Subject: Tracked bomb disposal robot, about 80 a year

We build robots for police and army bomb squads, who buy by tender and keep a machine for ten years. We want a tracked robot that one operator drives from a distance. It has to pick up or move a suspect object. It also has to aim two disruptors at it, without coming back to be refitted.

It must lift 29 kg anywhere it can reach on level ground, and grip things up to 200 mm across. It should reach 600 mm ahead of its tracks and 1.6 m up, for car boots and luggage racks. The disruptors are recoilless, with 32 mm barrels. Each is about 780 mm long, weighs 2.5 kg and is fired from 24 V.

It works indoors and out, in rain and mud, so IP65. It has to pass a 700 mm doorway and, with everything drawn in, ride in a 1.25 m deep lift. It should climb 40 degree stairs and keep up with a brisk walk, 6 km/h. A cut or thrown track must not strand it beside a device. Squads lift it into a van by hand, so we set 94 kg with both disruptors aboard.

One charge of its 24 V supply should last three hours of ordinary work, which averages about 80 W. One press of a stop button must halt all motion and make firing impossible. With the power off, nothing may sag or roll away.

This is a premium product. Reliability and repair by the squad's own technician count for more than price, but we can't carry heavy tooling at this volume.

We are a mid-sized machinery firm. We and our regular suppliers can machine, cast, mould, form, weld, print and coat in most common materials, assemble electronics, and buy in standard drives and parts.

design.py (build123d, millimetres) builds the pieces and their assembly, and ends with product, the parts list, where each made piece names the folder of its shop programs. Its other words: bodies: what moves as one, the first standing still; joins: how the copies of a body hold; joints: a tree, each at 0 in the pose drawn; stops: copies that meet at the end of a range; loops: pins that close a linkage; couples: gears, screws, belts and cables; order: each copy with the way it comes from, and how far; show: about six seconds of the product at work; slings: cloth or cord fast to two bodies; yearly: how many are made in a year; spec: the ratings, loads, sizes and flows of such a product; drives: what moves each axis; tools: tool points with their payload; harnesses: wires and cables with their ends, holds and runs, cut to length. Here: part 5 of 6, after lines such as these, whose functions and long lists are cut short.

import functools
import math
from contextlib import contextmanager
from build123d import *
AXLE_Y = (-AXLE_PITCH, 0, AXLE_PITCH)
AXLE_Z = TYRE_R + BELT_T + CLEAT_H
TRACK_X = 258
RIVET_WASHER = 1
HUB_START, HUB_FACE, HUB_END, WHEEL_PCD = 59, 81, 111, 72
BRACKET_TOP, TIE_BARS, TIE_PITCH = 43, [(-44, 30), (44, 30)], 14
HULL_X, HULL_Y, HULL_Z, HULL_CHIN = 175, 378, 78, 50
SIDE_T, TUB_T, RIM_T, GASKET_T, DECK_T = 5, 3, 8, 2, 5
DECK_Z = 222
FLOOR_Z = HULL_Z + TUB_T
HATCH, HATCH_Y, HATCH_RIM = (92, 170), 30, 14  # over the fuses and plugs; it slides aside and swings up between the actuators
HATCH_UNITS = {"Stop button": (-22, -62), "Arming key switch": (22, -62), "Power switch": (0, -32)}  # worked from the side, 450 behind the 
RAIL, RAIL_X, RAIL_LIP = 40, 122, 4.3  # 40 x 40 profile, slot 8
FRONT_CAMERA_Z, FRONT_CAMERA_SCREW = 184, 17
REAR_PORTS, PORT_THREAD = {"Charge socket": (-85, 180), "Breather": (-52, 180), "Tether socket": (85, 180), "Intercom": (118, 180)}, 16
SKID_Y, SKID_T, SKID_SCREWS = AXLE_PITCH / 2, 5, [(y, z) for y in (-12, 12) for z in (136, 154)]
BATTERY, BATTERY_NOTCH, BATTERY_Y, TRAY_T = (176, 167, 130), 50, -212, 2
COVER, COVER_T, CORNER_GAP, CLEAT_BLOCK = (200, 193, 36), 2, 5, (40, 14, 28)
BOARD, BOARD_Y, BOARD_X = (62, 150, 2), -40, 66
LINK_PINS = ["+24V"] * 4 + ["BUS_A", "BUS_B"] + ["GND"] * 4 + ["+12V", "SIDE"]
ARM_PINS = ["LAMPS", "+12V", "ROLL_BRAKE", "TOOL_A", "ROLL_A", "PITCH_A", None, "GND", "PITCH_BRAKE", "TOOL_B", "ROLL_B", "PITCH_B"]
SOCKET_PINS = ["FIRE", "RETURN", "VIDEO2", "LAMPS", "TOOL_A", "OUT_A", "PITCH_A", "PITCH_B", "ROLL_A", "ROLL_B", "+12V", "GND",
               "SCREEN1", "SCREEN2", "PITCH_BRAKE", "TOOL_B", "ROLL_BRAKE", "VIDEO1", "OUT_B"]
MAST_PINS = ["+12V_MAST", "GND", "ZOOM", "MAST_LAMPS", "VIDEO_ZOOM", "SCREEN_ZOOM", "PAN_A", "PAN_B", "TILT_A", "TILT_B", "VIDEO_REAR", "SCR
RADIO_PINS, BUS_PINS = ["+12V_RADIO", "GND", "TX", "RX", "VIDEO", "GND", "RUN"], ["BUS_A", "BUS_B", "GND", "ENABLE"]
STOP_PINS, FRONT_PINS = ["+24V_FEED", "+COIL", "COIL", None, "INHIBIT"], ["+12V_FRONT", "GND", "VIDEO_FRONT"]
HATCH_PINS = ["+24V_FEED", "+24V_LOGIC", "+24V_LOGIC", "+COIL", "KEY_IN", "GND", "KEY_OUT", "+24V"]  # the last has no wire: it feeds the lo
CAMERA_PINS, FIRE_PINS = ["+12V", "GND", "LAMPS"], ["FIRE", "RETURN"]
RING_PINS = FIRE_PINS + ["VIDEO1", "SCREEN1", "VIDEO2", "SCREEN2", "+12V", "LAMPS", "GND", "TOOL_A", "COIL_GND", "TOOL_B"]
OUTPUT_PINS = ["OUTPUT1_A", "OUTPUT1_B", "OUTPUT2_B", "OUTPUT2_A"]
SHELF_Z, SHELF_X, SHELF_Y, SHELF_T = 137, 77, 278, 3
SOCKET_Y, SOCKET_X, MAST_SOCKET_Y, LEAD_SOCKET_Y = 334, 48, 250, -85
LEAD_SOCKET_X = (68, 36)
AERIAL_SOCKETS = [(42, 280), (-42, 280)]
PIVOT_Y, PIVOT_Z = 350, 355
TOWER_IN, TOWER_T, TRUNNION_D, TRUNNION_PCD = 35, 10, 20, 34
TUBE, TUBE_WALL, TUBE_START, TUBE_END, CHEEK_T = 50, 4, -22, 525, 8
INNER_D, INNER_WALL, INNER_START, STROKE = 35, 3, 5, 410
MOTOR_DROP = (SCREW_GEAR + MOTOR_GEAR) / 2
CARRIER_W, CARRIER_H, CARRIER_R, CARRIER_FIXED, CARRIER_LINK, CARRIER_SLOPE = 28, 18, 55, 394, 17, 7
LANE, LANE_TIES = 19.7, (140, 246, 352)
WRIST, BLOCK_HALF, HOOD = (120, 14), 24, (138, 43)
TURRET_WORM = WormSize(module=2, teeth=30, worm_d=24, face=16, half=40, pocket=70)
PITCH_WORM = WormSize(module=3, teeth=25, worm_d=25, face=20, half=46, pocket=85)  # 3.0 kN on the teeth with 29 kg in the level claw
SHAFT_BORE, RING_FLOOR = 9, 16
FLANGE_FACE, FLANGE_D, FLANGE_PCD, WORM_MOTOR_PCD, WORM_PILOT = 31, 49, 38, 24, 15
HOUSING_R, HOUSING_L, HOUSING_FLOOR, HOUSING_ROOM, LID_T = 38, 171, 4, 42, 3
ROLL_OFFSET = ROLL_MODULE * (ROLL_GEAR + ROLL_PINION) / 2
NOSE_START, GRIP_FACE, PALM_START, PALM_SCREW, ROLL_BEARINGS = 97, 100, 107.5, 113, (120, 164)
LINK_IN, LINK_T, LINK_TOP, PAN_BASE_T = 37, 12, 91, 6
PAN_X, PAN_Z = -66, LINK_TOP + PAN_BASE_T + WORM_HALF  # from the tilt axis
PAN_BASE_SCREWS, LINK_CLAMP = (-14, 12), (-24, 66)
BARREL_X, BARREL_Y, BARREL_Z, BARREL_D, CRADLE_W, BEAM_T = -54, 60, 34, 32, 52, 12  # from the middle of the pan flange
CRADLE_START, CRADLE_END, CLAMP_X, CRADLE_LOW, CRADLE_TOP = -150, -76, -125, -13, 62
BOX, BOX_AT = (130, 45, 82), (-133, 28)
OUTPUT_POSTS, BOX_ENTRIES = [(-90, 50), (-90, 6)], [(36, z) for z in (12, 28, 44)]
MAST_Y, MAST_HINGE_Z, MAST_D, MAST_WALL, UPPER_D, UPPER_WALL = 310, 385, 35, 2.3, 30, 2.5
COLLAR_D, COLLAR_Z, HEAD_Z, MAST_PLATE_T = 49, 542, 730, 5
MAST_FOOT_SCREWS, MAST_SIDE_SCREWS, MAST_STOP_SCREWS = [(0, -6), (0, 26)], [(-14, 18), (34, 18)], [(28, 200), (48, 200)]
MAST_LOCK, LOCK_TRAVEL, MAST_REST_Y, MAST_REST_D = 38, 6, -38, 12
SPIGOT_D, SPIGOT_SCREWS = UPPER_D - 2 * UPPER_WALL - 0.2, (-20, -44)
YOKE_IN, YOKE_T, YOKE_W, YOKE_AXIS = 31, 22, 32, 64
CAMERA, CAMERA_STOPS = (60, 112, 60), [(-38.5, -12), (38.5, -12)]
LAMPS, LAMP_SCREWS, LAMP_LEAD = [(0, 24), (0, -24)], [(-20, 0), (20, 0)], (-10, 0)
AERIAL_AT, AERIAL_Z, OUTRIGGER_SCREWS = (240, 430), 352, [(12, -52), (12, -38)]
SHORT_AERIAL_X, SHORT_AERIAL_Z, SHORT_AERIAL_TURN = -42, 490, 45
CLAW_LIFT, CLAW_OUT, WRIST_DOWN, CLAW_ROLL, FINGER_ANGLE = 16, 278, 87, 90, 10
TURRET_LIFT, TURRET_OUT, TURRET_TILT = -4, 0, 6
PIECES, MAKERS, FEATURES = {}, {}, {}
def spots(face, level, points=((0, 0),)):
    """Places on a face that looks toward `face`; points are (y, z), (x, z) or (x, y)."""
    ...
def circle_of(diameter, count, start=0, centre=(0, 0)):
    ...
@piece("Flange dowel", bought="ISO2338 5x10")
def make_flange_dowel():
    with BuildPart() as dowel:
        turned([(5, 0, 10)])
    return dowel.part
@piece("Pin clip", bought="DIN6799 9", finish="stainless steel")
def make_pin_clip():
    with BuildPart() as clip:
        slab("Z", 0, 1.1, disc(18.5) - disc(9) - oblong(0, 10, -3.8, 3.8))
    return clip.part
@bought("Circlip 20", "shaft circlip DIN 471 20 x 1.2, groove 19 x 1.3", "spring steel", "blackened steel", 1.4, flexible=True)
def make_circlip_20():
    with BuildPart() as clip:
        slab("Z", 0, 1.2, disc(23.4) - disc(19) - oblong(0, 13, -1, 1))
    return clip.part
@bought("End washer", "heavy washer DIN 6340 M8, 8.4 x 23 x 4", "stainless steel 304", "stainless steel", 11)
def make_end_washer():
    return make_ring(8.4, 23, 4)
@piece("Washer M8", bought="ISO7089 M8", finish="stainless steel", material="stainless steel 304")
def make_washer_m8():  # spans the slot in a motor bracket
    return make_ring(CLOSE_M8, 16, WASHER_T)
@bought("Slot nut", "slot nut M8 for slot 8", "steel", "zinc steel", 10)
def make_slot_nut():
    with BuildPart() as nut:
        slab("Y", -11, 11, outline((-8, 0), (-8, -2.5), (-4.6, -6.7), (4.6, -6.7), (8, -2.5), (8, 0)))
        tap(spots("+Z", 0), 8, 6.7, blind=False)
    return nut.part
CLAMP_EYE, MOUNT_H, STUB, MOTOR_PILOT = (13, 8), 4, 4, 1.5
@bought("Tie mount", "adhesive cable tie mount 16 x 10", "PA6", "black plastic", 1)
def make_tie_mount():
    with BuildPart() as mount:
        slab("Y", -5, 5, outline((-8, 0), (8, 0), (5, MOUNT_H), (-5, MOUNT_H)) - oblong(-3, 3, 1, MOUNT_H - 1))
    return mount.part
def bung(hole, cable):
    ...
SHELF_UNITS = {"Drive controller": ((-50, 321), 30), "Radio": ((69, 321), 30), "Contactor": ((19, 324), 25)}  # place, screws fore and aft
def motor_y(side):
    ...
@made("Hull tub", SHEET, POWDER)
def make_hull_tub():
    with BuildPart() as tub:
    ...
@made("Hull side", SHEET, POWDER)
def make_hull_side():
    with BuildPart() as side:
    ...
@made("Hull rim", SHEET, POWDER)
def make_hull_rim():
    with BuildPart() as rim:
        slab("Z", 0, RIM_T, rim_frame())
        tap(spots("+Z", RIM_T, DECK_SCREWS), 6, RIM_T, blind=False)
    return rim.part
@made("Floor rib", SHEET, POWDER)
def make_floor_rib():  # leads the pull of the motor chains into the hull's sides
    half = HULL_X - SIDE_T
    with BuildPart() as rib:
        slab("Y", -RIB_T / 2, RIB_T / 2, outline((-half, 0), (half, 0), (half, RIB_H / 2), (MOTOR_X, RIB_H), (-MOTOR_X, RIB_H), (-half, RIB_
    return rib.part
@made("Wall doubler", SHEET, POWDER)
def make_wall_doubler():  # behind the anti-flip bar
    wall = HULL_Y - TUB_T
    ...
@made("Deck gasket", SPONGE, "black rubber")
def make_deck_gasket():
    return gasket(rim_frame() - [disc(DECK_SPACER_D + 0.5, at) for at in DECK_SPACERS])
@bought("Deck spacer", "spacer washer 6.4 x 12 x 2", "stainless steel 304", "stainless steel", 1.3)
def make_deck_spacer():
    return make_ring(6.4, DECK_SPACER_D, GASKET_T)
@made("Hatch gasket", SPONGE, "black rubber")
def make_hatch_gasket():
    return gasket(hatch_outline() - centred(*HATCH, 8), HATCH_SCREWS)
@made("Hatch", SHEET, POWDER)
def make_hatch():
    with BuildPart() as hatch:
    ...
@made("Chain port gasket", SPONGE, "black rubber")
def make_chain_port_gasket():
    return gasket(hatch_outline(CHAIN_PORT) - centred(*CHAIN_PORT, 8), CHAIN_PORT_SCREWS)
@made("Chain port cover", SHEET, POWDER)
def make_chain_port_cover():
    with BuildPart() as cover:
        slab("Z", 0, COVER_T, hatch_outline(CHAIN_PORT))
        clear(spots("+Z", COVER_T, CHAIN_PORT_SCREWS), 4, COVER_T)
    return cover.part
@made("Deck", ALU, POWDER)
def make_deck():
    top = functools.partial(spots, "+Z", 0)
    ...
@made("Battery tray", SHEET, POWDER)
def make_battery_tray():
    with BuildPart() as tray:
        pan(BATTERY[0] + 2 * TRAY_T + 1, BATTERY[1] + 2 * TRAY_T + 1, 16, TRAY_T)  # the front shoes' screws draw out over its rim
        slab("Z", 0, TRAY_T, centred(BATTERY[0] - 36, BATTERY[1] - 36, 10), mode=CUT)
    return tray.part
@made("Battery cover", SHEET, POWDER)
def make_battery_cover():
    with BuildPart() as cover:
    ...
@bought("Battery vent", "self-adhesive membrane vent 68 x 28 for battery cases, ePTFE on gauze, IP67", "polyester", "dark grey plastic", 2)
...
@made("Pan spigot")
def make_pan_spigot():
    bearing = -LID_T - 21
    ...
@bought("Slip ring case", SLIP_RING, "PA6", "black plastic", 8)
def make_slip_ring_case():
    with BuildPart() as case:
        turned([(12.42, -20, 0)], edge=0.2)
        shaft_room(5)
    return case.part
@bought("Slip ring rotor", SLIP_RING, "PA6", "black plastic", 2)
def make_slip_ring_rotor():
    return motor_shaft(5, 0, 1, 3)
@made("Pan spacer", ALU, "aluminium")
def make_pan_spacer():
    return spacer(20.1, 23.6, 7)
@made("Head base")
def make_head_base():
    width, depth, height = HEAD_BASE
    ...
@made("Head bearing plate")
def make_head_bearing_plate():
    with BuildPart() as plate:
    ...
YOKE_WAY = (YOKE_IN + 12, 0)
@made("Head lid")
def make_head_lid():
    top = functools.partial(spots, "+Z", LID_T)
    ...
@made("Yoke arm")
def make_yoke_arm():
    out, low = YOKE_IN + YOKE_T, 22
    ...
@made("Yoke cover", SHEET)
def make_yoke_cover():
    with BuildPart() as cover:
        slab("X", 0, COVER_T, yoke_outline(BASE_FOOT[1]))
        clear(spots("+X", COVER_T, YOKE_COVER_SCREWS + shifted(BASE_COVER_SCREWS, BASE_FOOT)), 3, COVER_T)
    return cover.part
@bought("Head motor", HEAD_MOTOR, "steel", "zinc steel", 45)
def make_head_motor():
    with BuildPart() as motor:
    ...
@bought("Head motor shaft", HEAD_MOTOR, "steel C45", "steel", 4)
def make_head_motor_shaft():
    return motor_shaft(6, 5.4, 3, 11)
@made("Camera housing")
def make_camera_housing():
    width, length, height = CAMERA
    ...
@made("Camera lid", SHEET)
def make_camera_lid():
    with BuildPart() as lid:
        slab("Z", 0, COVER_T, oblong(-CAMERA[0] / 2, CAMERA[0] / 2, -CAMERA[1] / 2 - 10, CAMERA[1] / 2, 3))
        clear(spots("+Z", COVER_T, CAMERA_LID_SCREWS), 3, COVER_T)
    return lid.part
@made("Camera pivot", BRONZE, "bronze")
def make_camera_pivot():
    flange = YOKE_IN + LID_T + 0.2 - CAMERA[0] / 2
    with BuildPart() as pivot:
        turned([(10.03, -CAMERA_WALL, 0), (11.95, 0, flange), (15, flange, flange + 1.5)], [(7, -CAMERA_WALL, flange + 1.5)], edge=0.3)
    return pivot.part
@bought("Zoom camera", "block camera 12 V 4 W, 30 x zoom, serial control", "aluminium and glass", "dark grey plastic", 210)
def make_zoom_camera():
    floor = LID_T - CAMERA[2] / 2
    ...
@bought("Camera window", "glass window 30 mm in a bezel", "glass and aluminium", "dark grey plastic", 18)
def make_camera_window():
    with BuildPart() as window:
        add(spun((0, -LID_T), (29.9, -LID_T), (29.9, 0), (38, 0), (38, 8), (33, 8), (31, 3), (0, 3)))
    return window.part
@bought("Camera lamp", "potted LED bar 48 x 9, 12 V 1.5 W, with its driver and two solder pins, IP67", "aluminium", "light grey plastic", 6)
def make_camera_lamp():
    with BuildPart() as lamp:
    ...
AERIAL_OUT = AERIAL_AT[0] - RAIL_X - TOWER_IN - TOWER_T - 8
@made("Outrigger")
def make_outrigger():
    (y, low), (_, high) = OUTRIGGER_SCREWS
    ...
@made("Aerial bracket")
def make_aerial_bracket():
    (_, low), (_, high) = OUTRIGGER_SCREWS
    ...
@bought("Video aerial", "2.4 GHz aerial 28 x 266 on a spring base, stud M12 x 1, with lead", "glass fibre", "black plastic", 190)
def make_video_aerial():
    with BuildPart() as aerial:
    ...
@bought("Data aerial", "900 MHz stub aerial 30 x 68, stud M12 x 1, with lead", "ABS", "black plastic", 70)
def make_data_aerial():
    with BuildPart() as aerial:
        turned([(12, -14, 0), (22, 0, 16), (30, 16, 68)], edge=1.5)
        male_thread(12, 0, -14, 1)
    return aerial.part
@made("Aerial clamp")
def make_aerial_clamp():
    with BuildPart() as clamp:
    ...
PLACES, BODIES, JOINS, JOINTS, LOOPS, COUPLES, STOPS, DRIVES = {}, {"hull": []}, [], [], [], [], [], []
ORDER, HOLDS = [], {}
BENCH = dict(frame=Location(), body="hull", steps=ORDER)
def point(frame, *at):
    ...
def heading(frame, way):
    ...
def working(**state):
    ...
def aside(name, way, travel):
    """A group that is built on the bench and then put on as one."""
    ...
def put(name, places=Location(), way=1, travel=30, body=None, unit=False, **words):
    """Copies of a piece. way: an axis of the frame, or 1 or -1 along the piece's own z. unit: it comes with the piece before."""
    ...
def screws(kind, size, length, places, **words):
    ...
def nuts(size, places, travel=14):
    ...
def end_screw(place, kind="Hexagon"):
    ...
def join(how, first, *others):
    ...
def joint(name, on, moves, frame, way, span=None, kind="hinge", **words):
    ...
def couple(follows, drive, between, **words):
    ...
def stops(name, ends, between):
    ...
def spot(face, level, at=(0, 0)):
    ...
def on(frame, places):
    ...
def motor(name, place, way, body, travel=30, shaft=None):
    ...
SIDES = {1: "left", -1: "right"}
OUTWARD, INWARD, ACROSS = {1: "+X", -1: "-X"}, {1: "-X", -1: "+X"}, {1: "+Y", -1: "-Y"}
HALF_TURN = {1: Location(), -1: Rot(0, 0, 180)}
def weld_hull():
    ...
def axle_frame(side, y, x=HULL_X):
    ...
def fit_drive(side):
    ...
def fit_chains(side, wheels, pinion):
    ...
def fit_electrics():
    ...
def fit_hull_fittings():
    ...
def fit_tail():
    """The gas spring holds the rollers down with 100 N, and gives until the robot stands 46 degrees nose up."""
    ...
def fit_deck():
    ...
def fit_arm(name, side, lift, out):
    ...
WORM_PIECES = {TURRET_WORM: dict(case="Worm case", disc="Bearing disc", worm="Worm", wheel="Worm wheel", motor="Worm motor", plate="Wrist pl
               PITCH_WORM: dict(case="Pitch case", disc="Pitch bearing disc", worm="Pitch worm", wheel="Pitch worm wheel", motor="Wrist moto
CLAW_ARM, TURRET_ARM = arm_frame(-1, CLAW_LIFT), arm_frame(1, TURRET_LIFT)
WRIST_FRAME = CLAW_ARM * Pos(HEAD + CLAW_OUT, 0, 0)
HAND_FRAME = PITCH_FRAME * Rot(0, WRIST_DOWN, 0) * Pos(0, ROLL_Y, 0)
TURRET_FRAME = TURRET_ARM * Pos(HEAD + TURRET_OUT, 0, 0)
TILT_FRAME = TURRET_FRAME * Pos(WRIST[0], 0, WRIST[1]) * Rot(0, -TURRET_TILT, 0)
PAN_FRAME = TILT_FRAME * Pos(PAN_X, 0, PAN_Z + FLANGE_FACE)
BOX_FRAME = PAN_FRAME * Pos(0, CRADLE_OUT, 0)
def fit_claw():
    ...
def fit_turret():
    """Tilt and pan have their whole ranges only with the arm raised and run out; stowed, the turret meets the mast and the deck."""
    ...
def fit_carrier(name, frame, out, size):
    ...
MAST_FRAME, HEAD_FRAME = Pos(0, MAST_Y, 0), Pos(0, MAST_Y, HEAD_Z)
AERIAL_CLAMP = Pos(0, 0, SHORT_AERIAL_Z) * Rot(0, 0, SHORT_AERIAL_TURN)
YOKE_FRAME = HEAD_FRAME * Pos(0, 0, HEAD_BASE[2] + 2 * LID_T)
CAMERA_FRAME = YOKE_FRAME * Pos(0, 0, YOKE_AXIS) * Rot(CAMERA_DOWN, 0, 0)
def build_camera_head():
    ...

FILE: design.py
def fit_mast():
    out = MAST_D / 2 + MAST_PLATE_T
    with working(frame=MAST_FRAME * Pos(0, 0, DECK_Z)):
        put("Mast plate", [Pos(MAST_D / 2, 0, 0), Pos(-out, 0, 0)], "+Z")
        stop = put("Mast stop")
        for s in SIDES:
            screws("Button", 5, 12, spots(OUTWARD[s], s * out, MAST_SIDE_SCREWS + MAST_STOP_SCREWS))
        rest = put("Mast rest", spot("+X", -MAST_D / 2, MAST_REST), "-Y")
        screws("Cap", 5, 55, spots("+X", out, [MAST_REST]))
        nuts(5, spots("-X", -out, [MAST_REST]))
        put("Rear camera", Pos(0, REAR_CAMERA_Y, MAST_STOP_TOP))
        screws("Button", 6, 16, spots("-Z", MAST_STOP_TOP - 6, [(0, REAR_CAMERA_Y)]))
        with working(body="mast"):
            with aside("lower mast", "+Z", 80):
                tube = put("Lower mast tube", Pos(0, 0, MAST_HINGE))
                join("glue", put("Mast plug", Pos(0, 0, MAST_HINGE), -1, 60), tube)
            put("Fold knob", spot("-X", -out, (0, MAST_HINGE)), travel=22)
            screws("Button", 8, 20, spots("+X", out, [(0, MAST_HINGE)]))
        lock = spot("-X", -out, (0, MAST_HINGE + MAST_LOCK))
        plunger = motor("Mast lock body", lock, 1, "mast lock", shaft="Mast lock pin")
        joint("mast lock", "hull", "mast lock", BENCH["frame"] * lock, "+Z", (0, LOCK_TRAVEL), "slide", holds_by=list(plunger))
        stops("mast lock", (0, LOCK_TRAVEL), plunger)
    # The plunger locks the mast upright, and the knob takes out its play; the turret is run out of the head's way to fold it
    joint("mast fold", "hull", "mast", MAST_FRAME * Pos(0, 0, MAST_HINGE_Z), "+X", (0, 90), holds_by=[plunger[1], tube], after={"mast lock": LOCK_TRAVEL, "turret tilt": -90, "turret telescope": STROKE})
    stops("mast fold", [0], (tube, stop))
    stops("mast fold", [90], (tube, rest))
    with working(frame=MAST_FRAME, body="mast"):
        join("glue", tube, put("Aerial clamp", AERIAL_CLAMP, travel=70), put("Mast collar", Pos(0, 0, COLLAR_Z) * Rot(0, 0, 90)))
        screws("Button", 5, 8, spots("+Y", MAST_D / 2 + 8, [(0, COLLAR_Z + COLLAR_SCREW_Z)]))
        put("Data aerial", AERIAL_CLAMP * Pos(SHORT_AERIAL_X, 0, 0))
        upper = put("Upper mast tube", Pos(0, 0, HEAD_Z), travel=150)
        join("press", upper, put(bung(8, 5.2), spot("+Y", UPPER_D / 2 - 0.3, (0, HEAD_Z + MAST_LEAD_Z))))
        put("Height knob", spot("+Y", COLLAR_D / 2, (0, COLLAR_Z + INDEX_Z)))
    with working(frame=HEAD_FRAME, body="camera head"):
        with aside("camera head", "+Z", 60):
            build_camera_head()
        screws("Button", 4, 8, spots("-Y", -UPPER_D / 2, [(0, z) for z in SPIGOT_SCREWS]), body="mast")


def fit_aerial():
    end = AERIAL_AT[1] - PIVOT_Y
    with working(frame=Pos(RAIL_X + TOWER_IN + TOWER_T, PIVOT_Y, PIVOT_Z)):
        with aside("outrigger", "+X", 30):
            put("Outrigger")
            put("Aerial bracket", Pos(8, end, 0), "+X")
            screws("Button", 5, 16, spots("-X", 0, [(end, z) for _, z in OUTRIGGER_SCREWS]))
            put("Video aerial", Pos(8 + AERIAL_OUT, end, AERIAL_Z - PIVOT_Z))
        screws("Button", 5, 16, spots("+X", 8, OUTRIGGER_SCREWS))


def fit_running_gear(side):
    name, tyres = SIDES[side], []
    for y in (-SKID_Y, SKID_Y):
        place = HALF_TURN[side] * Pos(HULL_X, y, 0)
        with aside(f"{name} skid {1 + (y > 0)}", OUTWARD[side], 30):
            join("weld", put("Skid", place), put("Skid gusset", place, travel=60))
        screws("Button", 5, SKID_T + SIDE_T, on(place, spots("+X", SKID_T, SKID_SCREWS)))  # flush inside, where the shoes slide up
    for where, y in zip(("front", "middle", "rear"), AXLE_Y):
        with working(frame=axle_frame(side, y), body=f"{name} {where} wheel"):
            with aside(f"{name} {where} wheel", "+Z", 80):
                put("Wheel hub")
                put("Wheel rim", Pos(0, 0, TRACK_X - HULL_X), travel=75)
                tyres.append(put("Tyre", Pos(0, 0, TRACK_X - HULL_X), unit=True))
                screws("Hexagon", 8, 16, spots("+Z", HUB_FACE + 4, circle_of(WHEEL_PCD, 4, 45)))
            end_screw(Pos(0, 0, HUB_END))
    with working(frame=Pos(side * TRACK_X, 0, AXLE_Z)):
        ply = put("Track ply", in_place="wound")
        track = put("Track", in_place="wound")
        join("overmould", track, ply)
        for place in GUIDE_PLACES:
            put("Track guide", place, path=[heading(place, (23, 0, 0)), heading(place, (0, 0, 60))])
        put("Rivet washer", RIVET_PLACES, travel=15)
        put("Track rivet", [place * Pos(0, 0, RIVET_WASHER) for place in RIVET_PLACES], travel=15)
    couple(f"{name} front wheel", f"{name} rear wheel", [tyres[0], tyres[2]], belt=track)


weld_hull()
fit_hull_fittings()
fit_tail()
for drive_side, sprockets in [(s, fit_drive(s)) for s in SIDES]:
    fit_chains(drive_side, *sprockets)
fit_electrics()
fit_deck()
for drive_side in SIDES:
    fit_running_gear(drive_side)
fit_mast()
fit_arm("claw", -1, CLAW_LIFT, CLAW_OUT)
fit_claw()
fit_carrier("claw", CLAW_ARM, CLAW_OUT, PITCH_WORM)
fit_arm("turret", 1, TURRET_LIFT, TURRET_OUT)
fit_turret()
fit_carrier("turret", TURRET_ARM, TURRET_OUT, TURRET_WORM)
fit_aerial()

# ================================================================ wiring
# Rails
#   24 V, 80 A      battery (fused; its plug is the service disconnect) > contactor unit
#   24 V, 60 A      contactor > breaker > drive controller; 120 A for seconds
#   24 V, 30 A      contactor > breaker > main board J1 > a 20 A blade fuse under the hatch for each arm > J7, J8 > arm boards J1
#   24 V, 2 A       ahead of the contactor > main board J2 > J12 > power switch: logic, radio, cameras and the contactor's coil
#   24 V, 15 A      charge socket in the rear wall > battery (fused), 29.2 V at most
#   12 V, 2 x 2 A   two converters for 36 V on the main board: radio and intercom 0.9 A; cameras and lamps 1.85 A, in four branches with resettable fuses
#   5 V, 0.5 A      a converter for 72 V on the main board and on each arm board
# Stop
#   The coil's current runs through the stop button and two transistors, one held on by the radio's RUN line and one by the controller.
#   Any of the three drops the contactor: every motor and the tool sockets lose their supply, the brakes close, and the cameras stay on.
#   The charger's plug grounds INHIBIT, which holds the contactor out too.
# Loads; the arm boards' fuses are slow, sit in holders, and lie above the peaks to which the bridges are held
#   drive motors and their brakes    26 A each at rated torque: drive controller > "Left drive", "Right drive"
#   shoulder actuators               3.3 A, peak 4.1, fuse 5 each: the LIFT bridge > J3, J4 > deck sockets > "Actuator lead"; end switches inside;
#                                    the controller reads both fuses, and stops the bridge if one is open
#   telescope                        5.8 A, peak 9, fuse 10: the OUT bridge > J5 > arm socket > "Claw arm", "Turret arm"
#   its brake                        on the motor's two leads, through a rectifier and a capacitor in the motor, so that it opens at any speed
#   its limit on a slope             from 7 degrees on, a tilt sensor on the main board lets the OUT bridges only draw in
#   pitch or tilt, roll or pan       4 A, peak 6, fuse 7, and 2.7 A, peak 4.3, fuse 5: the PITCH and ROLL bridges > J2, the same way > junction;
#                                    a bridge is switched off when its motor stalls at a stop
#   their four brakes                0.25 A each: PITCH_BRAKE and ROLL_BRAKE, a steady 24 V from a high-side switch each, the same way
#   grip motor                       2.9 A, held to 3.5 A: the TOOL bridge > "Claw motors" > slip ring > "Grip motor"
#   tool sockets                     2 A at most, for 0.1 s: resettable fuse > arming key > 12 ohm > relay > main board J11 > FIRE and RETURN, a screened
#                                    pair of their own, grounded until the second button is pressed. The first button pulls in one socket's relay on the
#                                    tool board, through the turret's TOOL bridge; until then the socket is shorted, and cut off at both poles
#   camera pan and tilt              pulsed to 12 V, 1 A peak: main board J6 > mast socket > "Mast" > slip ring > "Camera head"
#   mast lamps                       0.25 A, the same way; a transistor on the main board switches MAST_LAMPS
#   cameras                          each on a coax or a screened pair with its own return > main board J5, J6, J9, J10 > buffered video switch > radio;
#                                    ZOOM is a serial line, LAMPS switches the arms' lamps and lasers
#   tether socket, intercom          "Tether", "Intercom" > radio
# Where two cables leave one plug, its back shell is potted under a glue-lined Y boot, which isn't drawn
HARNESSES, WORLD = [], Location()
UNDER_DECK = DECK_Z - 10
MOTOR_AMPS = {"OUT": 5.8, "PITCH": 4, "ROLL": 2.7, "TOOL": 2.9}
AMPS = {"VIDEO": 0.02, "SCREEN": 0.02, "MAST_LAMPS": 0.25, "LAMPS": 0.05, "ZOOM": 0.05, "COIL": 0.05, "BRAKE": 0.25, "FIRE": 2, "RETURN": 2, **MOTOR_AMPS, "": 0.7}
PAIRS = "screened robot cable, each pair in its own screen"
JACKETS = {"2x0.34 cable": 4.6, "4x0.14 cable": 4.6, "2x1 cable": 5.6, "11x0.14 cable": 7, "coax 75 ohm": 1.8,
           "2x0.25 screened robot cable": 3.8, "3x0.14 screened cable": 4, "4x0.14 screened cable": 4.4, "7x0.14 screened cable": 5,
           "4x0.34 robot cable": 5, "6x0.14 robot cable": 5.2, "11x0.14 robot cable": 7, "2x0.5 robot cable": 5, "2x1 robot cable": 6,
           f"4x0.08 {PAIRS}": 3.6, f"6x0.08 {PAIRS}": 4, f"10x0.08 {PAIRS}": 5.2, f"12x0.08 {PAIRS}": 5.6, f"12x0.14 {PAIRS}": 6.3}  # across
THICK_CORES = {"PITCH_A": 0.75, "PITCH_B": 0.75, "ROLL_A": 0.34, "ROLL_B": 0.34, "TOOL_A": 0.34, "TOOL_B": 0.34, "GND": 0.25}  # mm2, in an arm's cable
OWN_CABLES = [["VIDEO1", "SCREEN1"], ["VIDEO2", "SCREEN2"], FIRE_PINS]  # along an arm these keep out of the motors' cable
OWN_JACKETS = {"Claw": ["coax 75 ohm"], "Turret": ["coax 75 ohm", "coax 75 ohm", "2x0.25 screened robot cable"]}
COLOURS = {"+": "red", "GND": "black", "SCREEN": "black", "VIDEO": "yellow", "FIRE": "orange", "_BRAKE": "grey", "_A": "blue", "_B": "brown", "": "white"}


def main_link_pins(arm):
    """The nets of an arm board's link, as the main board names them."""
    own = {"+24V": f"{arm}_24V", "+12V": f"{arm}_12V", "SIDE": "GND" if arm == "CLAW" else None}
    return [own.get(net, net) for net in LINK_PINS]


def on_main_board(net, arm=""):
    """The screens and the tools' return meet ground on the main board."""
    return "GND" if net.startswith(("SCREEN", "RETURN")) else f"{arm}_{net}" if arm and "VIDEO" in net else net


def camera_pins(number):
    return CAMERA_PINS + OWN_CABLES[number - 1]


def lift_pins(actuator):
    """Each actuator has a fuse of its own in one lead."""
    return [f"LIFT{actuator + 1}_A", "LIFT_B"]


def end(copy, by, at, out, frame=WORLD, **words):
    ways = {k: heading(frame, v) for k, v in words.items() if k in ("row", "exit")}
    return {"on": copy, "by": by, "at": point(frame, *at), "out": heading(frame, out), **words, **ways}


def round_plug(copy, at, out, frame, pins, **words):
    return end(copy, f"M8 {pins}", at, out, frame, keyed="by length", fitted_in_place=True, **words)


def header(board, reference, **words):
    return {"board": board, "ref": reference, **words}


def fork(at, along, frame=WORLD, **words):
    return {**words, "at": point(frame, *at), "along": heading(frame, along)}


def strip(at, along, frame, body):
    return fork(at, along, frame, by="strip", body=body)


def via(frame, *points):
    return [point(frame, *p) for p in points]


def wire(net, start, stop, size, amps):
    return [net, start, stop, f"{size} {next(colour for word, colour in COLOURS.items() if word in net)}", amps]


def amps_of(net):
    return next(amps for word, amps in AMPS.items() if word in net)


def fan_out(source, pins, size="AWG26 flex", most=math.inf, **loads):
    """Wires from the pins of one plug to each load's pins, in the order given."""
    return [wire(net, f"{source}.{pins.index(net) + 1}", f"{load}.{k}", size, min(amps_of(net), most)) for load, nets in loads.items() for k, net in enumerate(nets, 1)]


def pair(name):
    return [f"{name}_A", f"{name}_B"]


def braked(name):
    """A motor's leads and its brake's; the brake's return joins GND in the junction."""
    return pair(name) + [f"{name}_BRAKE", "BRAKE_GND"]


def harness(name, ends, runs, wires=(), holds=(), cover=None, jackets=(), thick=(), apart=(), bare=None, **words):
    """With jackets, the wires between each two ends are the cores of one cable, and take its size; each group of nets in apart has a cable to itself.
    Toward the end that is named bare, the jacket stops at "strip"."""
    if jackets:
        cores, tails = {}, []
        for net, start, stop, size, amps in wires:
            tails += [[net, pin.replace(bare, "strip"), pin, size, amps] for pin in (start, stop) if pin.split(".")[0] == bare]
            between, pins = zip(*[pin.replace(f"{bare}.", "strip.").split(".") for pin in (start, stop)])
            group = next((nets[0] for nets in apart if net.split(">")[-1] in nets), None)
            cores.setdefault((*between, group), []).append([net, *pins, size.split()[-1] + (f" {thick[net]} mm2" if net in thick else ""), amps])
        words["cables"], wires = [{"kind": kind, "d": JACKETS[kind], "from": a, "to": b, "cores": own} for kind, ((a, b, _), own) in zip(jackets, cores.items(), strict=True)], tails
    runs = [{**({"cover": cover} if cover else {}), **(run if isinstance(run, dict) else {"via": run})} for run in runs]
    lengths = iter(FREE_LENGTHS.get(name, []))
    for run in runs:
        stations = run["via"]
        run["via"] = [item for k, station in enumerate(stations, 1) for item in ([station, next(lengths, 0)] if isinstance(station, str) and k < len(stations) else [station])]
    HARNESSES.append({"name": name, "ends": ends, "holds": dict(holds), "runs": runs, "wires": list(wires), **words})


# Between each end or hold and the next, run by run.
FREE_LENGTHS = {
    "Power": [215, 204, 75, 127, 49],
    "Charge": [235, 120, 95, 125],
    "Stop": [90, 116, 91, 85, 140],
    "Tether": [45],
    "Intercom": [90],
    "Left drive": [110],
    "Right drive": [190, 95, 71],
    "Drive bus": [100, 120, 95, 64],
    "Radio": [105, 120, 95, 72],
    "Front camera": [190, 125, 180],
    "Aerial pigtail 1": [120],
    "Aerial pigtail 2": [140],
    "Mast socket": [200, 57, 71],
    "Hatch": [130, 38, 62, 70],
    "Claw socket": [78, 114, 109, 105, 100, 190],
    "Turret socket": [78, 114, 109, 101, 105, 190, 195],
    "Claw link": [100],
    "Actuator socket 1": [135],
    "Actuator socket 2": [135],
    "Turret link": [100],
    "Actuator socket 3": [135],
    "Actuator socket 4": [135],
    "Actuator lead 1": [210],
    "Actuator lead 2": [138],
    "Actuator lead 3": [210],
    "Actuator lead 4": [138],
    "Claw arm": [340, 100, 106, 106, 186, 722, 175, 90],
    "Claw worm lead": [72],
    "Claw wrist": [270, 70, 75],
    "Claw motors": [55, 55, 38, 27],
    "Grip motor": [11],
    "Turret arm": [355, 100, 106, 106, 186, 722, 175, 90],
    "Turret worm lead": [72],
    "Turret wrist": [410, 12, 61, 64, 235],
    "Cradles": [135, 235, 14, 40],
    "Left aiming camera": [115, 14, 45],
    "Right aiming camera": [245, 14, 33],
    "Tool sockets": [105, 100],
    "Mast": [90, 162, 139, 88, 10, 105, 160],
    "Camera head": [60, 125, 168, 214, 217],
    "Video aerial": [85, 320],
    "Data aerial": [80, 205],
}
MAIN, HULL_OPEN = "Main board-1", "Front camera-1"


def ties(lane, bundle, *bars):
    """Ties on the bars over the drive motors, which are numbered from the front."""
    places = [(motor_y(side) + side * y, f"Tie bar-{k + 2 * (side < 0)}") for side in SIDES for k, (y, _) in enumerate(TIE_BARS, 1)]
    return {f"bar{n}": fork((lane * TIE_PITCH, y, AXLE_Z + BRACKET_TOP + bundle / 2), "+Y", tie=bar) for n, (y, bar) in enumerate(sorted(places), 1) if n in bars}

def wire_hull():
    terminals, top = SHELF_UNITS["Drive controller"][0][1] - 26, SHELF_Z + 34
    battery = (0, BATTERY_Y + BATTERY[1] / 2 - BATTERY_NOTCH, FLOOR_Z + TRAY_T + BATTERY[2] - 12)
    harness("Power", {"battery": end("Battery-1", "SB50", battery, "+Y", row="+X", amps=120), "contactor": end("Contactor-1", "screw", (19, 305, top - 14), "-Y", row="+X", pitch=13),
                      "main": header(MAIN, "J1"), "drives": end("Drive controller-1", "ferrule", (-12, terminals, SHELF_Z + 24), (0, -0.8, 0.6), row="+X", pitch=9)},
            [["battery", [0, -90, 196], "bar1", "bar4"], ["bar1", [0, 28, 172], "main"], ["bar4", "contactor"], ["bar4", "drives"]],
            [wire("+BATTERY", "battery.1", "contactor.2", "AWG6 silicone", 72), wire("GND", "battery.2", "drives.2", "AWG6 silicone", 72), wire("+DRIVES", "contactor.1", "drives.1", "AWG6 silicone", 52),
             wire("+24V", "contactor.3", "main.2", "AWG12 silicone", 20), wire("GND", "drives.3", "main.1", "AWG12 silicone", 22)], ties(0, 14.5, 1, 4), after=HULL_OPEN)
    port = lambda name, by, depth, out="-Y", **words: end(f"{name}-1", by, (REAR_PORTS[name][0], HULL_Y - depth, REAR_PORTS[name][1]), out, **words)
    harness("Charge", {"battery": end("Battery-1", "XT30", (-32, *battery[1:]), "+Y", row="+X"), "socket": port("Charge socket", "solder", 10, row="+X", pitch=5)},
            [["battery", [-38, -90, 196], "bar1", "bar3", "bar4", [-60, 305, 184], [-82, 340, 178], "socket"]],
            [wire(net, f"battery.{n}", f"socket.{n}", "AWG16 silicone", 12) for n, net in enumerate(("+CHARGE", "GND"), 1)], ties(-3, 5, 1, 3, 4), after=HULL_OPEN)
    (x, z), stop = REAR_PORTS["Charge socket"], ["unit.1", "unit.2", "unit.3", None, "charger.1"]
    harness("Stop", {"main": header(MAIN, "J2"), "unit": end("Contactor-1", "JST PH 3", (12, 316, top), "+Z", row="+X"), "charger": end("Charge socket-1", "solder", (x, HULL_Y - 10, z + 5), "-Y")},
            [["main", [-20, 30, 170], "bar1", "bar3", "bar4", [4, 300, 200], "unit"], ["bar4", [-30, 300, 180], [-74, 345, 186], "charger"]],
            [wire(net, f"main.{n}", to, "AWG24", 1.7 if n == 1 else 0.2) for n, (net, to) in enumerate(zip(STOP_PINS, stop), 1) if net], ties(-1, 4, 1, 3, 4), after=HULL_OPEN)
    for name, unit, x, way, nets in (("Tether", port("Tether socket", "lead", 10), 85, [], pair("SEND") + pair("RECEIVE")),
                                     ("Intercom", port("Intercom", "lead", 11, (-1, -0.5, 0)), 66, [[96, 357, 168], [70, 352, 182]], pair("SPEAKER") + pair("MICROPHONE"))):
        harness(name, {"unit": unit, "radio": end("Radio-1", "JST PH 4" if way else "JST GH 4", (x, 338, SHELF_Z + 24), "+Z", row="+X")}, [["unit", *way, "radio"]],
                [wire(net, f"unit.{n}", f"radio.{n}", "AWG26", 0.3) for n, net in enumerate(nets, 1)], cover="twisted", after=HULL_OPEN)
    for k, (side, name) in enumerate(SIDES.items(), 1):
        way = [] if side > 0 else [[50, 122, 202], [-30, 128, 207], "bar3", "bar4"]
        lead = ((-52, motor_y(1), AXLE_Z + 39.5), (0, 0.8, 0.6)) if side > 0 else ((70, motor_y(-1), AXLE_Z + 39.5), (-0.4, 0.5, 0.75))
        harness(f"{name.title()} drive", {"motor": end(f"Drive motor-{k}", "lead", *lead), "drives": end("Drive controller-1", "ferrule", (-64 + 15 * side, terminals, SHELF_Z + 16), "-Y", row="+X", pitch=6.5)},
                [["motor", *(way or [[-51, 256, 196], [-50, 272, 195], [-50, 281, 172]]), "drives"]], [wire(net, f"motor.{n}", f"drives.{n}", *(("AWG12 silicone", 26) if n < 3 else ("AWG20", 0.6))) for n, net in enumerate(pair("MOTOR") + pair("BRAKE"), 1)],
                ties(-5, 10, 3, 4) if way else {}, "sleeve" * bool(way), after=HULL_OPEN)
    for name, socket, pins, jacket, unit, lane, start, arch in (
            ("Drive bus", "J3", BUS_PINS, "4x0.14 screened cable", end("Drive controller-1", "JST PH 4", (-24, 306, SHELF_Z + 26), "+Z", row="+X"), -2, [-25, 22, 170], [-26, 286, 198]),
            ("Radio", "J4", RADIO_PINS, "7x0.14 screened cable", end("Radio-1", "JST PH 7", (66, 312, SHELF_Z + 24), "+Z", row="+X"), 4, [28, 32, 170], [63, 290, 197])):
        harness(name, {"main": header(MAIN, socket), "unit": unit}, [["main", start, "bar1", "bar3", "bar4", arch, "unit"]], [wire(net, f"main.{n}", f"unit.{n}", "AWG24", 0.9 * (n < 3)) for n, net in enumerate(pins, 1)],
                ties(lane, JACKETS[jacket], 1, 3, 4), jackets=[jacket], after=HULL_OPEN)
    harness("Front camera", {"main": header(MAIN, "J5"), "camera": end("Front camera-1", "JST PH 3", (0, 32 - HULL_Y, FRONT_CAMERA_Z), "+Y", row="+X")},
            [["camera", [20, -320, 176], [92, -308, 105], "front", "rear", [99, -126, 105], [60, -122, 150], [18, -110, 150], "main"]],
            fan_out("main", FRONT_PINS, camera=FRONT_PINS), {name: HOLDS[f"{name} floor"] for name in ("front", "rear")}, jackets=["3x0.14 screened cable"], after=HULL_OPEN)
    for k, (arm, side) in enumerate((("Claw", -1), ("Turret", 1)), 1):
        nets = [(n, a if a == b else f"{a}>{b}", n < 13 and b in ("+24V", "GND")) for n, (a, b) in enumerate(zip(main_link_pins(arm.upper()), LINK_PINS), 1) if a]
        harness(f"{arm} link", {"main": header(MAIN, f"J{6 + k}", keyed="by length"), "arm": header(f"Arm board-{k}", "J1", keyed="by length")}, [["main", [40 * side, -82, 165], "arm"]],
                [wire(net, f"main.{n}", f"arm.{n}", *(("AWG18 flex", 4.8) if supply else ("AWG24 flex", 0.3))) for n, net, supply in nets], cover="braid", after=HULL_OPEN)
    for k, (x, y) in enumerate(AERIAL_SOCKETS, 1):
        way = [[80, 270, 176], [60, 250, 202]] if x > 0 else [[44, 284, 170], [20, 290, 205], [-20, 296, 206]]
        harness(f"Aerial pigtail {k}", {"radio": end("Radio-1", "U.FL", (118 - 34 * k, 300, SHELF_Z + 24), "+Z", exit="-Y"), "socket": end(f"Aerial socket-{k}", "U.FL", (x, y, UNDER_DECK), "-Z", exit="-Y" if x > 0 else "+X")},
                [["radio", *way, "socket"]], cables=[{"kind": "coax 1.13", "d": 1.13, "from": "radio", "to": "socket"}], after=HULL_OPEN)


def wire_deck():
    """The sockets' leads are tied to the deck alone, get their housings once the sockets are in, and are plugged in through hatch and battery well."""
    mounts = lambda name: {f"deck{k}": HOLDS[f"{name} deck {k}"] for k in range(2)}
    renamed = lambda net, arm="": net if on_main_board(net, arm) == net else f"{on_main_board(net, arm)}>{net}"
    harness("Mast socket", {"main": header(MAIN, "J6", fitted_in_place=True, keyed="by length"), "socket": end("Module socket-5", "lead", (0, MAST_SOCKET_Y, UNDER_DECK), (0.8, -0.4, -0.4))},
            [["main", [24, 16, 180], [36, 60, 206], "deck0", "deck1", "socket"]], [wire(renamed(net), f"main.{n}", f"socket.{n}", "AWG28", amps_of(net)) for n, net in enumerate(MAST_PINS, 1)],
            mounts("Mast"), jackets=[f"12x0.08 {PAIRS}"], after="@deck")
    for k, (arm, side) in enumerate((("Claw", -1), ("Turret", 1)), 1):
        board = f"Arm board-{k}"
        plugs = {"arm": (board, "J2", ARM_PINS, [side * BOARD_X + 4, 26, 175]), "telescope": (board, "J5", pair("OUT"), [side * BOARD_X - 12, 28, 175]),
                 "video": (MAIN, f"J{8 + k}", sum(OWN_CABLES[:k], []), [44 * side, -36, 172]), **({"fire": (MAIN, "J11", FIRE_PINS, [50, -44, 182])} if side > 0 else {})}
        cores = [wire(renamed(net, arm.upper()), f"{plug}.{n}", f"socket.{SOCKET_PINS.index(net) + 1}", "AWG26", amps_of(net)) for plug, (_, _, nets, _) in plugs.items() for n, net in enumerate(nets, 1) if net]
        harness(f"{arm} socket", {**{plug: header(on_board, reference, fitted_in_place=True, keyed="by length") for plug, (on_board, reference, *_) in plugs.items()},
                                  "socket": end(f"Arm socket-{k}", "lead", (side * SOCKET_X, SOCKET_Y, UNDER_DECK), (0.7 * side, -0.4, -0.6))},
                [["fork", "deck0", "deck1", [88 * side, 295, 200], "socket"], *[[plug, way, "fork"] for plug, (*_, way) in plugs.items()]], cores,
                {**mounts(arm), "fork": fork((80 * side, 66, 204), "+Y")}, jackets=["11x0.14 cable", "2x1 cable", *OWN_JACKETS[arm]], thick=THICK_CORES, apart=OWN_CABLES, after="@deck")
        for n, x in enumerate(LEAD_SOCKET_X):
            number, plug = 2 * k + n - 1, side * BOARD_X + 24 * n - 12
            harness(f"Actuator socket {number}", {"arm": header(board, f"J{3 + n}", keyed="the two actuators run alike", fitted_in_place=True), "socket": end(f"Module socket-{number}", "lead", (side * x, LEAD_SOCKET_Y, UNDER_DECK), "-Z")},
                    [["arm", [plug, -112, 160], [side * x, -108, 185], "socket"]], [wire(net, f"arm.{p}", f"socket.{p}", "AWG20 flex", 3.3) for p, net in enumerate(lift_pins(n), 1)], jackets=["2x0.34 cable"], after="@deck")


def wire_hatch():
    """One plug frees the hatch with its three switches."""
    tags = lambda name, depth, out: end(f"{name}-1", "solder", (*HATCH_UNITS[name], GASKET_T + COVER_T - depth), out, Pos(0, HATCH_Y, DECK_Z), row="+Y", pitch=4)
    ends = ["power.1", "power.2", "stop.1", "stop.2", "key.1", "power.3", "key.2"]
    harness("Hatch", {"main": header(MAIN, "J12"), "power": tags("Power switch", 16, (-0.9, 0, -0.4)), "stop": tags("Stop button", 22, "-Z"), "key": tags("Arming key switch", 22, "-Z")},
            [["main", [-20, 4, 160], [-14, -30, 148], "fork", "stop"], ["fork", [-22, -8, 196], "power"], ["fork", [0, -24, 178], [20, -30, 184], "key"]],
            [wire(net, f"main.{n}", to, "AWG24 flex", amps) for n, (net, to, amps) in enumerate(zip(HATCH_PINS, ends, (1.7, 1.7, 0.2, 0.2, 2, 0.02, 2)), 1)],
            {"fork": fork((-20, -24, 168), "+Z")}, after="@hatch")


def wire_actuators():
    for number, (side, x) in enumerate([(s, x) for s in (-1, 1) for x in LEAD_SOCKET_X], 1):
        outer, housing = x == LEAD_SOCKET_X[0], PLACES["Actuator housing"][number - 1]
        way = [[side * 88, -44, 268], [side * 135, -44, 272], [side * 172, -40, 284]] if outer else [[side * 50, -40, 282]]
        harness(f"Actuator lead {number}", {"plug": end(f"Module socket-{number}", "M12 4", (side * x, LEAD_SOCKET_Y, DECK_Z + 7), "+Z", exit="+Y", keyed="by length"),
                                            "motor": end(f"Actuator housing-{number}", "lead", (36, 0, 20), "-Z", housing)},
                [["plug", *way, "motor"]], [wire(net, f"plug.{p}", f"motor.{p}", "AWG20 flex", 3.3) for p, net in enumerate(pair("LIFT"), 1)], jackets=["2x0.5 robot cable"], after=f"Actuator housing-{number}")


def wire_arm(k, name, side, out, size, arm, wrist, ends, holds, runs, jackets, **loads):
    """From the deck round the shoulder, along the tube and through the chain to the junction on the wrist; the rest is given."""
    rising, title = heading(arm * Rot(0, CARRIER_SLOPE, 0), "-X"), name.title()
    length, width, height = JUNCTION
    roof = wrist * Pos(size.junction, 0, size.roof)
    junction = functools.partial(end, f"Cable junction-{k}", frame=roof)
    beyond = [net for nets in loads.values() for net in nets]
    trunk = sorted((net for net in braked("PITCH") + beyond if net in SOCKET_PINS), key=lambda net: [net in nets for nets in OWN_CABLES[::-1]])
    harness(f"{title} arm",
            {"plug": end(f"Arm socket-{k}", "M23 19", (side * SOCKET_X, SOCKET_Y, DECK_Z + 8), "+Z", fitted_in_place=True, keyed="by its keyway", amps=8, mm2=1),
             "telescope": end(f"Telescope motor-{k}", "M12 power 2", (TUBE_START + TELESCOPE_MOTOR_L + STUB, 0, -MOTOR_DROP), "+X", arm, fitted_in_place=True),
             "junction": {**junction("mould", (-length / 2, 0, height / 2), "-X"), "out": rising}},
            holds={"shoulder": HOLDS[f"{name} arm"], **{f"tube{n}": HOLDS[f"{name} arm {n}"] for n in range(len(LANE_TIES))}, "fixed": {**HOLDS[f"{name} arm chain"], "along": rising},
                   "side": HOLDS[f"{name} arm side"]},
            runs=[{"via": ["plug", [side * 52, 372, 345], [side * 70, 432, 400], [side * 112, 420, 428], *via(arm, (-5, 8, 48)), "shoulder"], "cover": "braid"},
                  ["shoulder", "tube0", "tube1", "tube2", *via(arm, (390, LANE + 1, 54), (426, 16, 84), (454, 6, 58)), "fixed"],
                  {"via": ["fixed", *via(arm, *[(p.X, 0, p.Y) for p in carrier_line(out, size)[1:-1:2]]), "junction"], "chain": True},
                  ["shoulder", *via(arm, (90, 0, 30), (142, -17, 29), (176, -29, 22)), "side", *via(arm, (182, -27, -30), (176, -8, -46)), "telescope"]],
            wires=fan_out("plug", SOCKET_PINS, telescope=pair("OUT"), junction=trunk), jackets=["2x1 robot cable", "11x0.14 robot cable", *OWN_JACKETS[title]], thick=THICK_CORES, apart=OWN_CABLES)
    harness(f"{title} worm lead", {"junction": junction("mould", (-6, -4, height), (0, -0.8, 0.6)),
                                   "pitch": round_plug(WORM_PIECES[size]["motor"] + "-1", (size.socket[0], -15 - STUB, size.socket[1]), "-Y", wrist, 4, exit="+Z")},
            [["junction", *via(roof, (-5, -24, 21)), "pitch"]], fan_out("junction", braked("PITCH"), pitch=braked("PITCH")), jackets=["4x0.14 cable"], thick=dict.fromkeys(pair("PITCH"), 0.5))
    wires = [w for load, nets in loads.items() for w in fan_out("junction", beyond, *(("AWG26 PTFE", 2) if load == "ring" else ()), **{load: nets})]
    harness(f"{title} wrist", {"junction": junction("push-pull 16", (3, width / 2, height / 2), "+Y", fitted_in_place=True), **ends}, runs, wires, holds, jackets=jackets, thick=THICK_CORES if side < 0 else (), bare="ring")


def wire_claw():
    lid, back, (x, z), motors = HOUSING_TOP + LID_T, NOSE_START - LID_T - SMALL_MOTOR_L, CLAW_SOCKET, braked("ROLL") + pair("TOOL")
    wire_arm(1, "claw", -1, CLAW_OUT, PITCH_WORM, CLAW_ARM, WRIST_FRAME,
             {"camera": round_plug("Claw camera-1", (105 - STUB, lid + 11, 4), "-X", HAND_FRAME, 5), "motors": end("Claw socket-1", "push-pull 6", (x, lid + 6, z), "+Y", HAND_FRAME, exit="-X", fitted_in_place=True)},
             {"lid": HOLDS["hand"]},
             [["junction", *via(WRIST_FRAME, (-4, 82, 106), (55, 104, 122), (108, 91, 80)), "lid", "camera"],
              ["lid", "motors"]], ["6x0.14 robot cable", f"6x0.08 {PAIRS}"], motors=motors, camera=camera_pins(1))
    harness("Claw motors", {"socket": end("Claw socket-1", "lead", (x, lid - 10, z), (-0.7, -0.6, -0.3), HAND_FRAME),
                            "roll": end("Roll motor-1", "solder", (back - 6, 7.2, ROLL_OFFSET - 5.4), (0, 0.7, -0.7), HAND_FRAME, row="+X", pitch=2.5),
                            "ring": end("Slip ring case-2", "solder", (GRIP_RING - 16, 6.2, 0), "+Y", HAND_FRAME, row="+X", pitch=3)},
            [["socket", "wall", *via(HAND_FRAME, (4, 14, -24)), "fork", *via(HAND_FRAME, (0, 16, 4)), "roll"], ["fork", *via(HAND_FRAME, (-12, 18, -4)), "ring"]],
            fan_out("socket", motors, "AWG22 flex", roll=braked("ROLL"), ring=pair("TOOL")),
            {"wall": fork((40, 8, 2.5 - HOUSING_IN), "-X", HAND_FRAME, by="glue", on="Claw housing-1"), "fork": fork((-4, 16, -14), (-0.5, 0, 1), HAND_FRAME, body="hand")}, after="@roll drive")
    harness("Grip motor", {"ring": end("Slip ring rotor-2", "lead", (GRIP_RING + 3, 0, 0), "+X", HAND_FRAME), "motor": end("Grip motor-1", "solder", (GRIP_FACE - SMALL_MOTOR_L, 0, 0), "-X", HAND_FRAME, row="+Z", pitch=3)},
            [["ring", "motor"]], [wire(net, f"ring.{k}", f"motor.{k}", "AWG24 flex", 2.9) for k, net in enumerate(pair("TOOL"), 1)], after="@roll drive")


def wire_turret():
    hole, wall = LINK_TOP - 11, BOX_AT[0] - BOX[0] / 2
    wire_arm(2, "turret", 1, TURRET_OUT, TURRET_WORM, TURRET_ARM, TURRET_FRAME,
             {"ring": end("Slip ring rotor-3", "lead", (0, 0, RING_FLOOR - FLANGE_FACE - 3), "-Z", PAN_FRAME), "pan": round_plug("Worm motor-2", (PAN_X + TURRET_WORM.socket[0] - WRIST[0], -TURRET_WORM.centres, PAN_Z - 15 - STUB), "-Z", TILT_FRAME, 4, exit=(0.8, -0.6, 0)),
              "strip": strip((LINK_CLAMP[0] - 12, LINK_IN + LINK_T + CLAMP_EYE[1], LINK_CLAMP[1] + CLAMP_EYE[0]), "-X", TILT_FRAME, "turret")},
             {"link": HOLDS["turret"], "under": fork((PAN_X, 24, hole), "-Y", TILT_FRAME, body="turret")},
             [["junction", *via(TILT_FRAME, (-128, 84, 66), (-80, 92, 6), (0, 86, -16), (52, 74, 30), (30, 60, 76)), "link", "strip", *via(TILT_FRAME, (-56, 58, 80), (PAN_X, 46, hole)), "under",
               *via(TILT_FRAME, (PAN_X, 3, hole + 5), (PAN_X, 0, LINK_TOP + 8)), "ring"],
              ["under", *via(TILT_FRAME, (PAN_X, -44, hole), (-84, -66, 82), (-160, -68, 84)), "pan"]],
             ["4x0.34 robot cable", f"12x0.14 {PAIRS}"], pan=braked("ROLL"), ring=RING_PINS)
    entry = lambda k, copy: fork((wall, CRADLE_OUT + BOX_ENTRIES[k][0], BOX_ENTRIES[k][1]), "+X", PAN_FRAME, by=copy)
    inside = lambda k: strip((wall + 14, CRADLE_OUT + BOX_ENTRIES[k][0], BOX_ENTRIES[k][1]), "+X", PAN_FRAME, "cradles")
    plug = lambda reference: header("Tool board-1", reference, fitted_in_place=True, keyed="by length")
    harness("Cradles", {"ring": end("Slip ring case-3", "lead", (0, 0, RING_FLOOR - FLANGE_FACE + 20), "+Z", PAN_FRAME), "board": plug("J1"), "strip": inside(2)},
            [["ring", *via(PAN_FRAME, (0, 0, 16), (-16, 2, 36), (-50, 10, 28)), "beam", *via(PAN_FRAME, (-150, 16, 22), (-182, 28, 48), (-205, 62, 60), (-228, 104, 50)), "entry", "strip", "board"]],
            [wire(net, f"ring.{n}", f"board.{n}", "AWG26", AMPS["COIL"] if "TOOL" in net else amps_of(net)) for n, net in enumerate(RING_PINS, 1)],
            {"beam": HOLDS["beam"], "entry": entry(2, "Grommet 10x6.3-1")}, jackets=[f"12x0.14 {PAIRS}"], bare="board", after="Tool board-1")
    for k, (s, name) in enumerate(SIDES.items()):
        way = [(-205, 104, -22), (-220, 120, -2)] if s > 0 else [(-196, 0, -28), (-214, 70, -22), (-232, 114, 10)]
        harness(f"{name.title()} aiming camera", {"camera": round_plug(f"Aiming camera-{k + 1}", (CRADLE_START - 26, s * BARREL_Y, CRADLE_LOW - STUB), "-Z", PAN_FRAME, 5, exit="+Y"), "board": plug(f"J{2 + k}"), "strip": inside(k)},
                [["camera", *via(PAN_FRAME, *way), "entry", "strip", "board"]], fan_out("board", camera_pins(k + 1), camera=camera_pins(k + 1)),
                {"entry": entry(k, f"Grommet 10x4-{k + 1}")}, jackets=[f"6x0.08 {PAIRS}"], bare="board", after="Tool board-1")
    harness("Tool sockets", {"board": header("Tool board-1", "J4"), **{f"tool{k}": end(f"Tool socket-{k}", "solder", (x, BOX[1] + LID_T - 10, z), "-Y", BOX_FRAME, row="+X", pitch=4) for k, (x, z) in enumerate(OUTPUT_POSTS, 1)}},
            [["board", *via(BOX_FRAME, (-104, 34, 30), (-84, 14, 28), (x, 16, z)), f"tool{k}"] for k, (x, z) in enumerate(OUTPUT_POSTS, 1)],
            [wire(net, f"board.{n + 1}", f"tool{n // 2 + 1}.{'AB'.index(net[-1]) + 1}", "AWG24 flex", 2) for n, net in enumerate(OUTPUT_PINS)], cover="twisted", after="Tool board-1")


def wire_mast():
    ring, side = MAST_PINS[:-2], MAST_D / 2 + MAST_PLATE_T + 2.5
    harness("Mast", {"plug": end("Module socket-5", "M12 12", (0, MAST_SOCKET_Y, DECK_Z + 7), "+Z", fitted_in_place=True), "ring": end("Slip ring case-1", "lead", (0, 0, 14), "-Z", HEAD_FRAME),
                     "rear": round_plug("Rear camera-1", (0, REAR_CAMERA_Y - 20 - STUB, DECK_Z + MAST_STOP_TOP + 20), "-Y", MAST_FRAME, 4, exit="+X"),
                     "strip": strip((0, 4, MAST_LEAD_Z), "-Y", HEAD_FRAME, "mast")},
            [["plug", [25, 274, 298], "plate", [40, MAST_Y - 4, MAST_HINGE_Z], "lower", [27, MAST_Y + 4, 490], [27, MAST_Y + 12, 550], "upper",
              *via(HEAD_FRAME, (4, 36, MAST_LEAD_Z - 18)), "entry", "strip", *via(HEAD_FRAME, (0, -4, -66)), "ring"], ["plate", [32, 318, 358], [33, 348, 425], "rear"]],
            fan_out("plug", MAST_PINS, "AWG26 flex", ring=ring, rear=MAST_PINS[:2] + MAST_PINS[-2:]),
            {"plate": fork((side, MAST_Y - 13, 328), "+Z", tie="Mast plate-1"), "lower": fork((MAST_D / 2 + 2.6, MAST_Y, 456), "+Z", tie="Lower mast tube-1"),
             "upper": fork((10.5, MAST_Y + 14, 585), "+Z", tie="Upper mast tube-1"), "entry": fork((0, UPPER_D / 2 - 1, MAST_LEAD_Z), "-Y", HEAD_FRAME, by="Grommet 8x5.2-1")}, jackets=[f"10x0.08 {PAIRS}", f"4x0.08 {PAIRS}"], bare="ring")
    way, room, lamp = YOKE_WAY[0], -LID_T - 9, ["+12V_MAST", "MAST_LAMPS"]
    to_pivot = lambda y: ["ring", *via(YOKE_FRAME, (-12, y, room + 2), (-36, y, room - 2), (-way, y, 0), (-way, y, 24), (-47, 2 * y, YOKE_AXIS - 8), (-38, y, YOKE_AXIS))]
    harness("Camera head", {"ring": end("Slip ring rotor-1", "lead", (0, 0, 37), "+Z", HEAD_FRAME), "pan": end("Head motor-1", "solder", (ROLL_OFFSET - 12, 16, room + 2), "-X", YOKE_FRAME, row="+Y", pitch=3),
                            "tilt": end("Head motor-2", "solder", (way, 0, YOKE_AXIS - 24), "-Z", YOKE_FRAME, row="+Y", pitch=3),
                            "zoom": end("Zoom camera-1", "JST GH 5", (-2, 4, 8), "-X", CAMERA_FRAME, row="+Y", fitted_in_place=True),
                            **{f"lamp{k}": end(f"Camera lamp-{k}", "solder", (x, LID_T - CAMERA[1] / 2, z), (-0.7, 0.7, 0), CAMERA_FRAME, row="+Z", pitch=2) for k, (x, z) in enumerate(shifted(LAMPS, LAMP_LEAD), 1)}},
            [["ring", *via(YOKE_FRAME, (-14, 6, room + 2), (-12, 18, room + 2)), "pan"], ["ring", *via(YOKE_FRAME, (4, -12, room + 2), (36, -16, room - 4), (way, -2, room), (way, 0, 10)), "tilt"],
             [*to_pivot(2), "zoom"], [*to_pivot(0), *via(CAMERA_FRAME, (-21, 0, 2), (-16, -3, 18), (-18, -30, 24)), "lamp1"],
             [*to_pivot(-2), *via(CAMERA_FRAME, (-21, 0, -2), (-17, -3, -10), (-21, -14, -16), (-21, -42, -20)), "lamp2"]],
            fan_out("ring", ring, "AWG28 flex", pan=pair("PAN"), tilt=pair("TILT"), zoom=ring[:3], lamp1=lamp, lamp2=lamp), after="Head motor-2",
            cables=[{"kind": "coax 75 ohm", "d": 1.2, "from": "ring", "to": "zoom", "cores": [[net, str(k + 1), str(k), "yellow", amps_of(net)] for k, net in enumerate(ring[4:6], 4)]}])


def wire_aerials():
    coax = lambda kind, d: [{"kind": f"coax {kind}", "d": d, "from": "plug", "to": "aerial"}]
    plugs = [functools.partial(end, f"Aerial socket-{k}", "SMA", (x, y, DECK_Z + 8), "+Z", keyed="by its colour ring") for k, (x, y) in enumerate(AERIAL_SOCKETS, 1)]
    harness("Video aerial", {"plug": plugs[0](exit=(-0.4, 0.9, 0)), "aerial": end("Video aerial-1", "lead", (*AERIAL_AT, AERIAL_Z - 10), "-Z")},
            [["plug", [30, 315, 230], "deck", [70, 402, 226], [190, 412, 240], [236, 428, 290], "aerial"]], holds={"deck": fork((30, 362, DECK_Z + 1.4), "+Y", by="glue", on="Deck-1")}, cables=coax("RG316", 2.5))
    harness("Data aerial", {"plug": plugs[1](), "aerial": end("Data aerial-1", "lead", (SHORT_AERIAL_X, 0, -14), "-Z", MAST_FRAME * AERIAL_CLAMP)},
            [["plug", "plate", [-34, MAST_Y - 36, MAST_HINGE_Z], "aerial"]], holds={"plate": fork((-MAST_D / 2 - MAST_PLATE_T - 1.2, MAST_Y - 13, 315), "+Z", tie="Mast plate-2")}, cables=coax("RG178", 1.8))


for wiring in (wire_hull, wire_deck, wire_hatch, wire_actuators, wire_claw, wire_turret, wire_mast, wire_aerials):
    wiring()

def copies(name):
    return [place * MAKERS[name]() for place in PLACES[name]]


def listed_threads(name):
    """The threads of a bought unit, as its function drew them."""
    found = []
    for f in FEATURES.get(name, []):
        if f["kind"] == "tap":
            found += [{"male": False, "d": f["d"], "pitch": f["pitch"], "from": point(p), "to": point(p, 0, 0, -f["depth"])} for p in f["places"]]
        elif f["kind"] == "thread":
            found.append({"male": True, "d": f["d"], "pitch": f["pitch"], "from": [0, 0, f["start"]], "to": [0, 0, f["end"]]})
    return {"threads": found} if found and "bought" in PIECES[name] else {}


if __name__ == "__main__":
    assembly = Compound(children=[
        *copies("Hull tub"),  # Hull tub
        *copies("Battery tray"),  # Battery tray
        *copies("Shelf"),  # Shelf
        *copies("Floor rib"),  # Floor rib
        *copies("Wall doubler"),  # Wall doubler
        *copies("Hull side"),  # Hull side
        *copies("Hull rim"),  # Hull rim
        *copies("Bumper"),  # Bumper
        *copies("Tow eye"),  # Tow eye
        *copies("Button screw M8x35"),  # Button screw M8x35
        *copies("Sealing washer M8"),  # Sealing washer M8
        *copies("Lock nut M8"),  # Lock nut M8
        *copies("Rear tow eye"),  # Rear tow eye
        *copies("Tail bracket"),  # Tail bracket
        *copies("Gas spring tube"),  # Gas spring tube
        *copies("Gas spring rod"),  # Gas spring rod
        *copies("Strut screw"),  # Strut screw
        *copies("Lock nut M6"),  # Lock nut M6
        *copies("Tail sleeve"),  # Tail sleeve
        *copies("Tail arm"),  # Tail arm
        *copies("Button screw M8x45"),  # Button screw M8x45
        *copies("Tail axle"),  # Tail axle
        *copies("Tail roller"),  # Tail roller
        *copies("Pin clip"),  # Pin clip
        *copies("Button screw M8x20"),  # Button screw M8x20
        *copies("Axle carrier"),  # Axle carrier
        *copies("Bearing 6204 outer ring"),  # Bearing 6204 outer ring
        *copies("Bearing 6204 inner ring"),  # Bearing 6204 inner ring
        *copies("Bearing spacer"),  # Bearing spacer
        *copies("Outer ring spacer"),  # Outer ring spacer
        *copies("Bearing 20204 outer ring"),  # Bearing 20204 outer ring
        *copies("Bearing 20204 inner ring"),  # Bearing 20204 inner ring
        *copies("Carrier pilot"),  # Carrier pilot
        *copies("Axle"),  # Axle
        *copies("Shaft seal 25x35"),  # Shaft seal 25x35
        *copies("Carrier O-ring"),  # Carrier O-ring
        *copies("Sealing washer M6"),  # Sealing washer M6
        *copies("Button screw M6x16"),  # Button screw M6x16
        *copies("Axle spacer"),  # Axle spacer
        *copies("Key 6x40"),  # Key 6x40
        *copies("Sprocket spacer"),  # Sprocket spacer
        *copies("Sprocket"),  # Sprocket
        *copies("End washer"),  # End washer
        *copies("Washer M8"),  # Washer M8
        *copies("Button screw M8x25"),  # Button screw M8x25
        *copies("Hexagon screw M8x20"),  # Hexagon screw M8x20
        *copies("Chain shoe"),  # Chain shoe
        *copies("Cap screw M5x30"),  # Cap screw M5x30
        *copies("Set screw M5x5"),  # Set screw M5x5
        *copies("Cap screw M5x55"),  # Cap screw M5x55
        *copies("Motor bracket"),  # Motor bracket
        *copies("Drive motor"),  # Drive motor
        *copies("Drive motor shaft"),  # Drive motor shaft
        *copies("Cap screw M6x16"),  # Cap screw M6x16
        *copies("Tie bar"),  # Tie bar
        *copies("Button screw M3x8"),  # Button screw M3x8
        *copies("Axle chain"),  # Axle chain
        *copies("Left motor chain"),  # Left motor chain
        *copies("Chain port gasket"),  # Chain port gasket
        *copies("Chain port cover"),  # Chain port cover
        *copies("Button screw M4x8"),  # Button screw M4x8
        *copies("Right motor chain"),  # Right motor chain
        *copies("Tray damper"),  # Tray damper
        *copies("Sealing washer M4"),  # Sealing washer M4
        *copies("Button screw M4x10"),  # Button screw M4x10
        *copies("Board tray"),  # Board tray
        *copies("Standoff"),  # Standoff
        *copies("Main board"),  # Main board
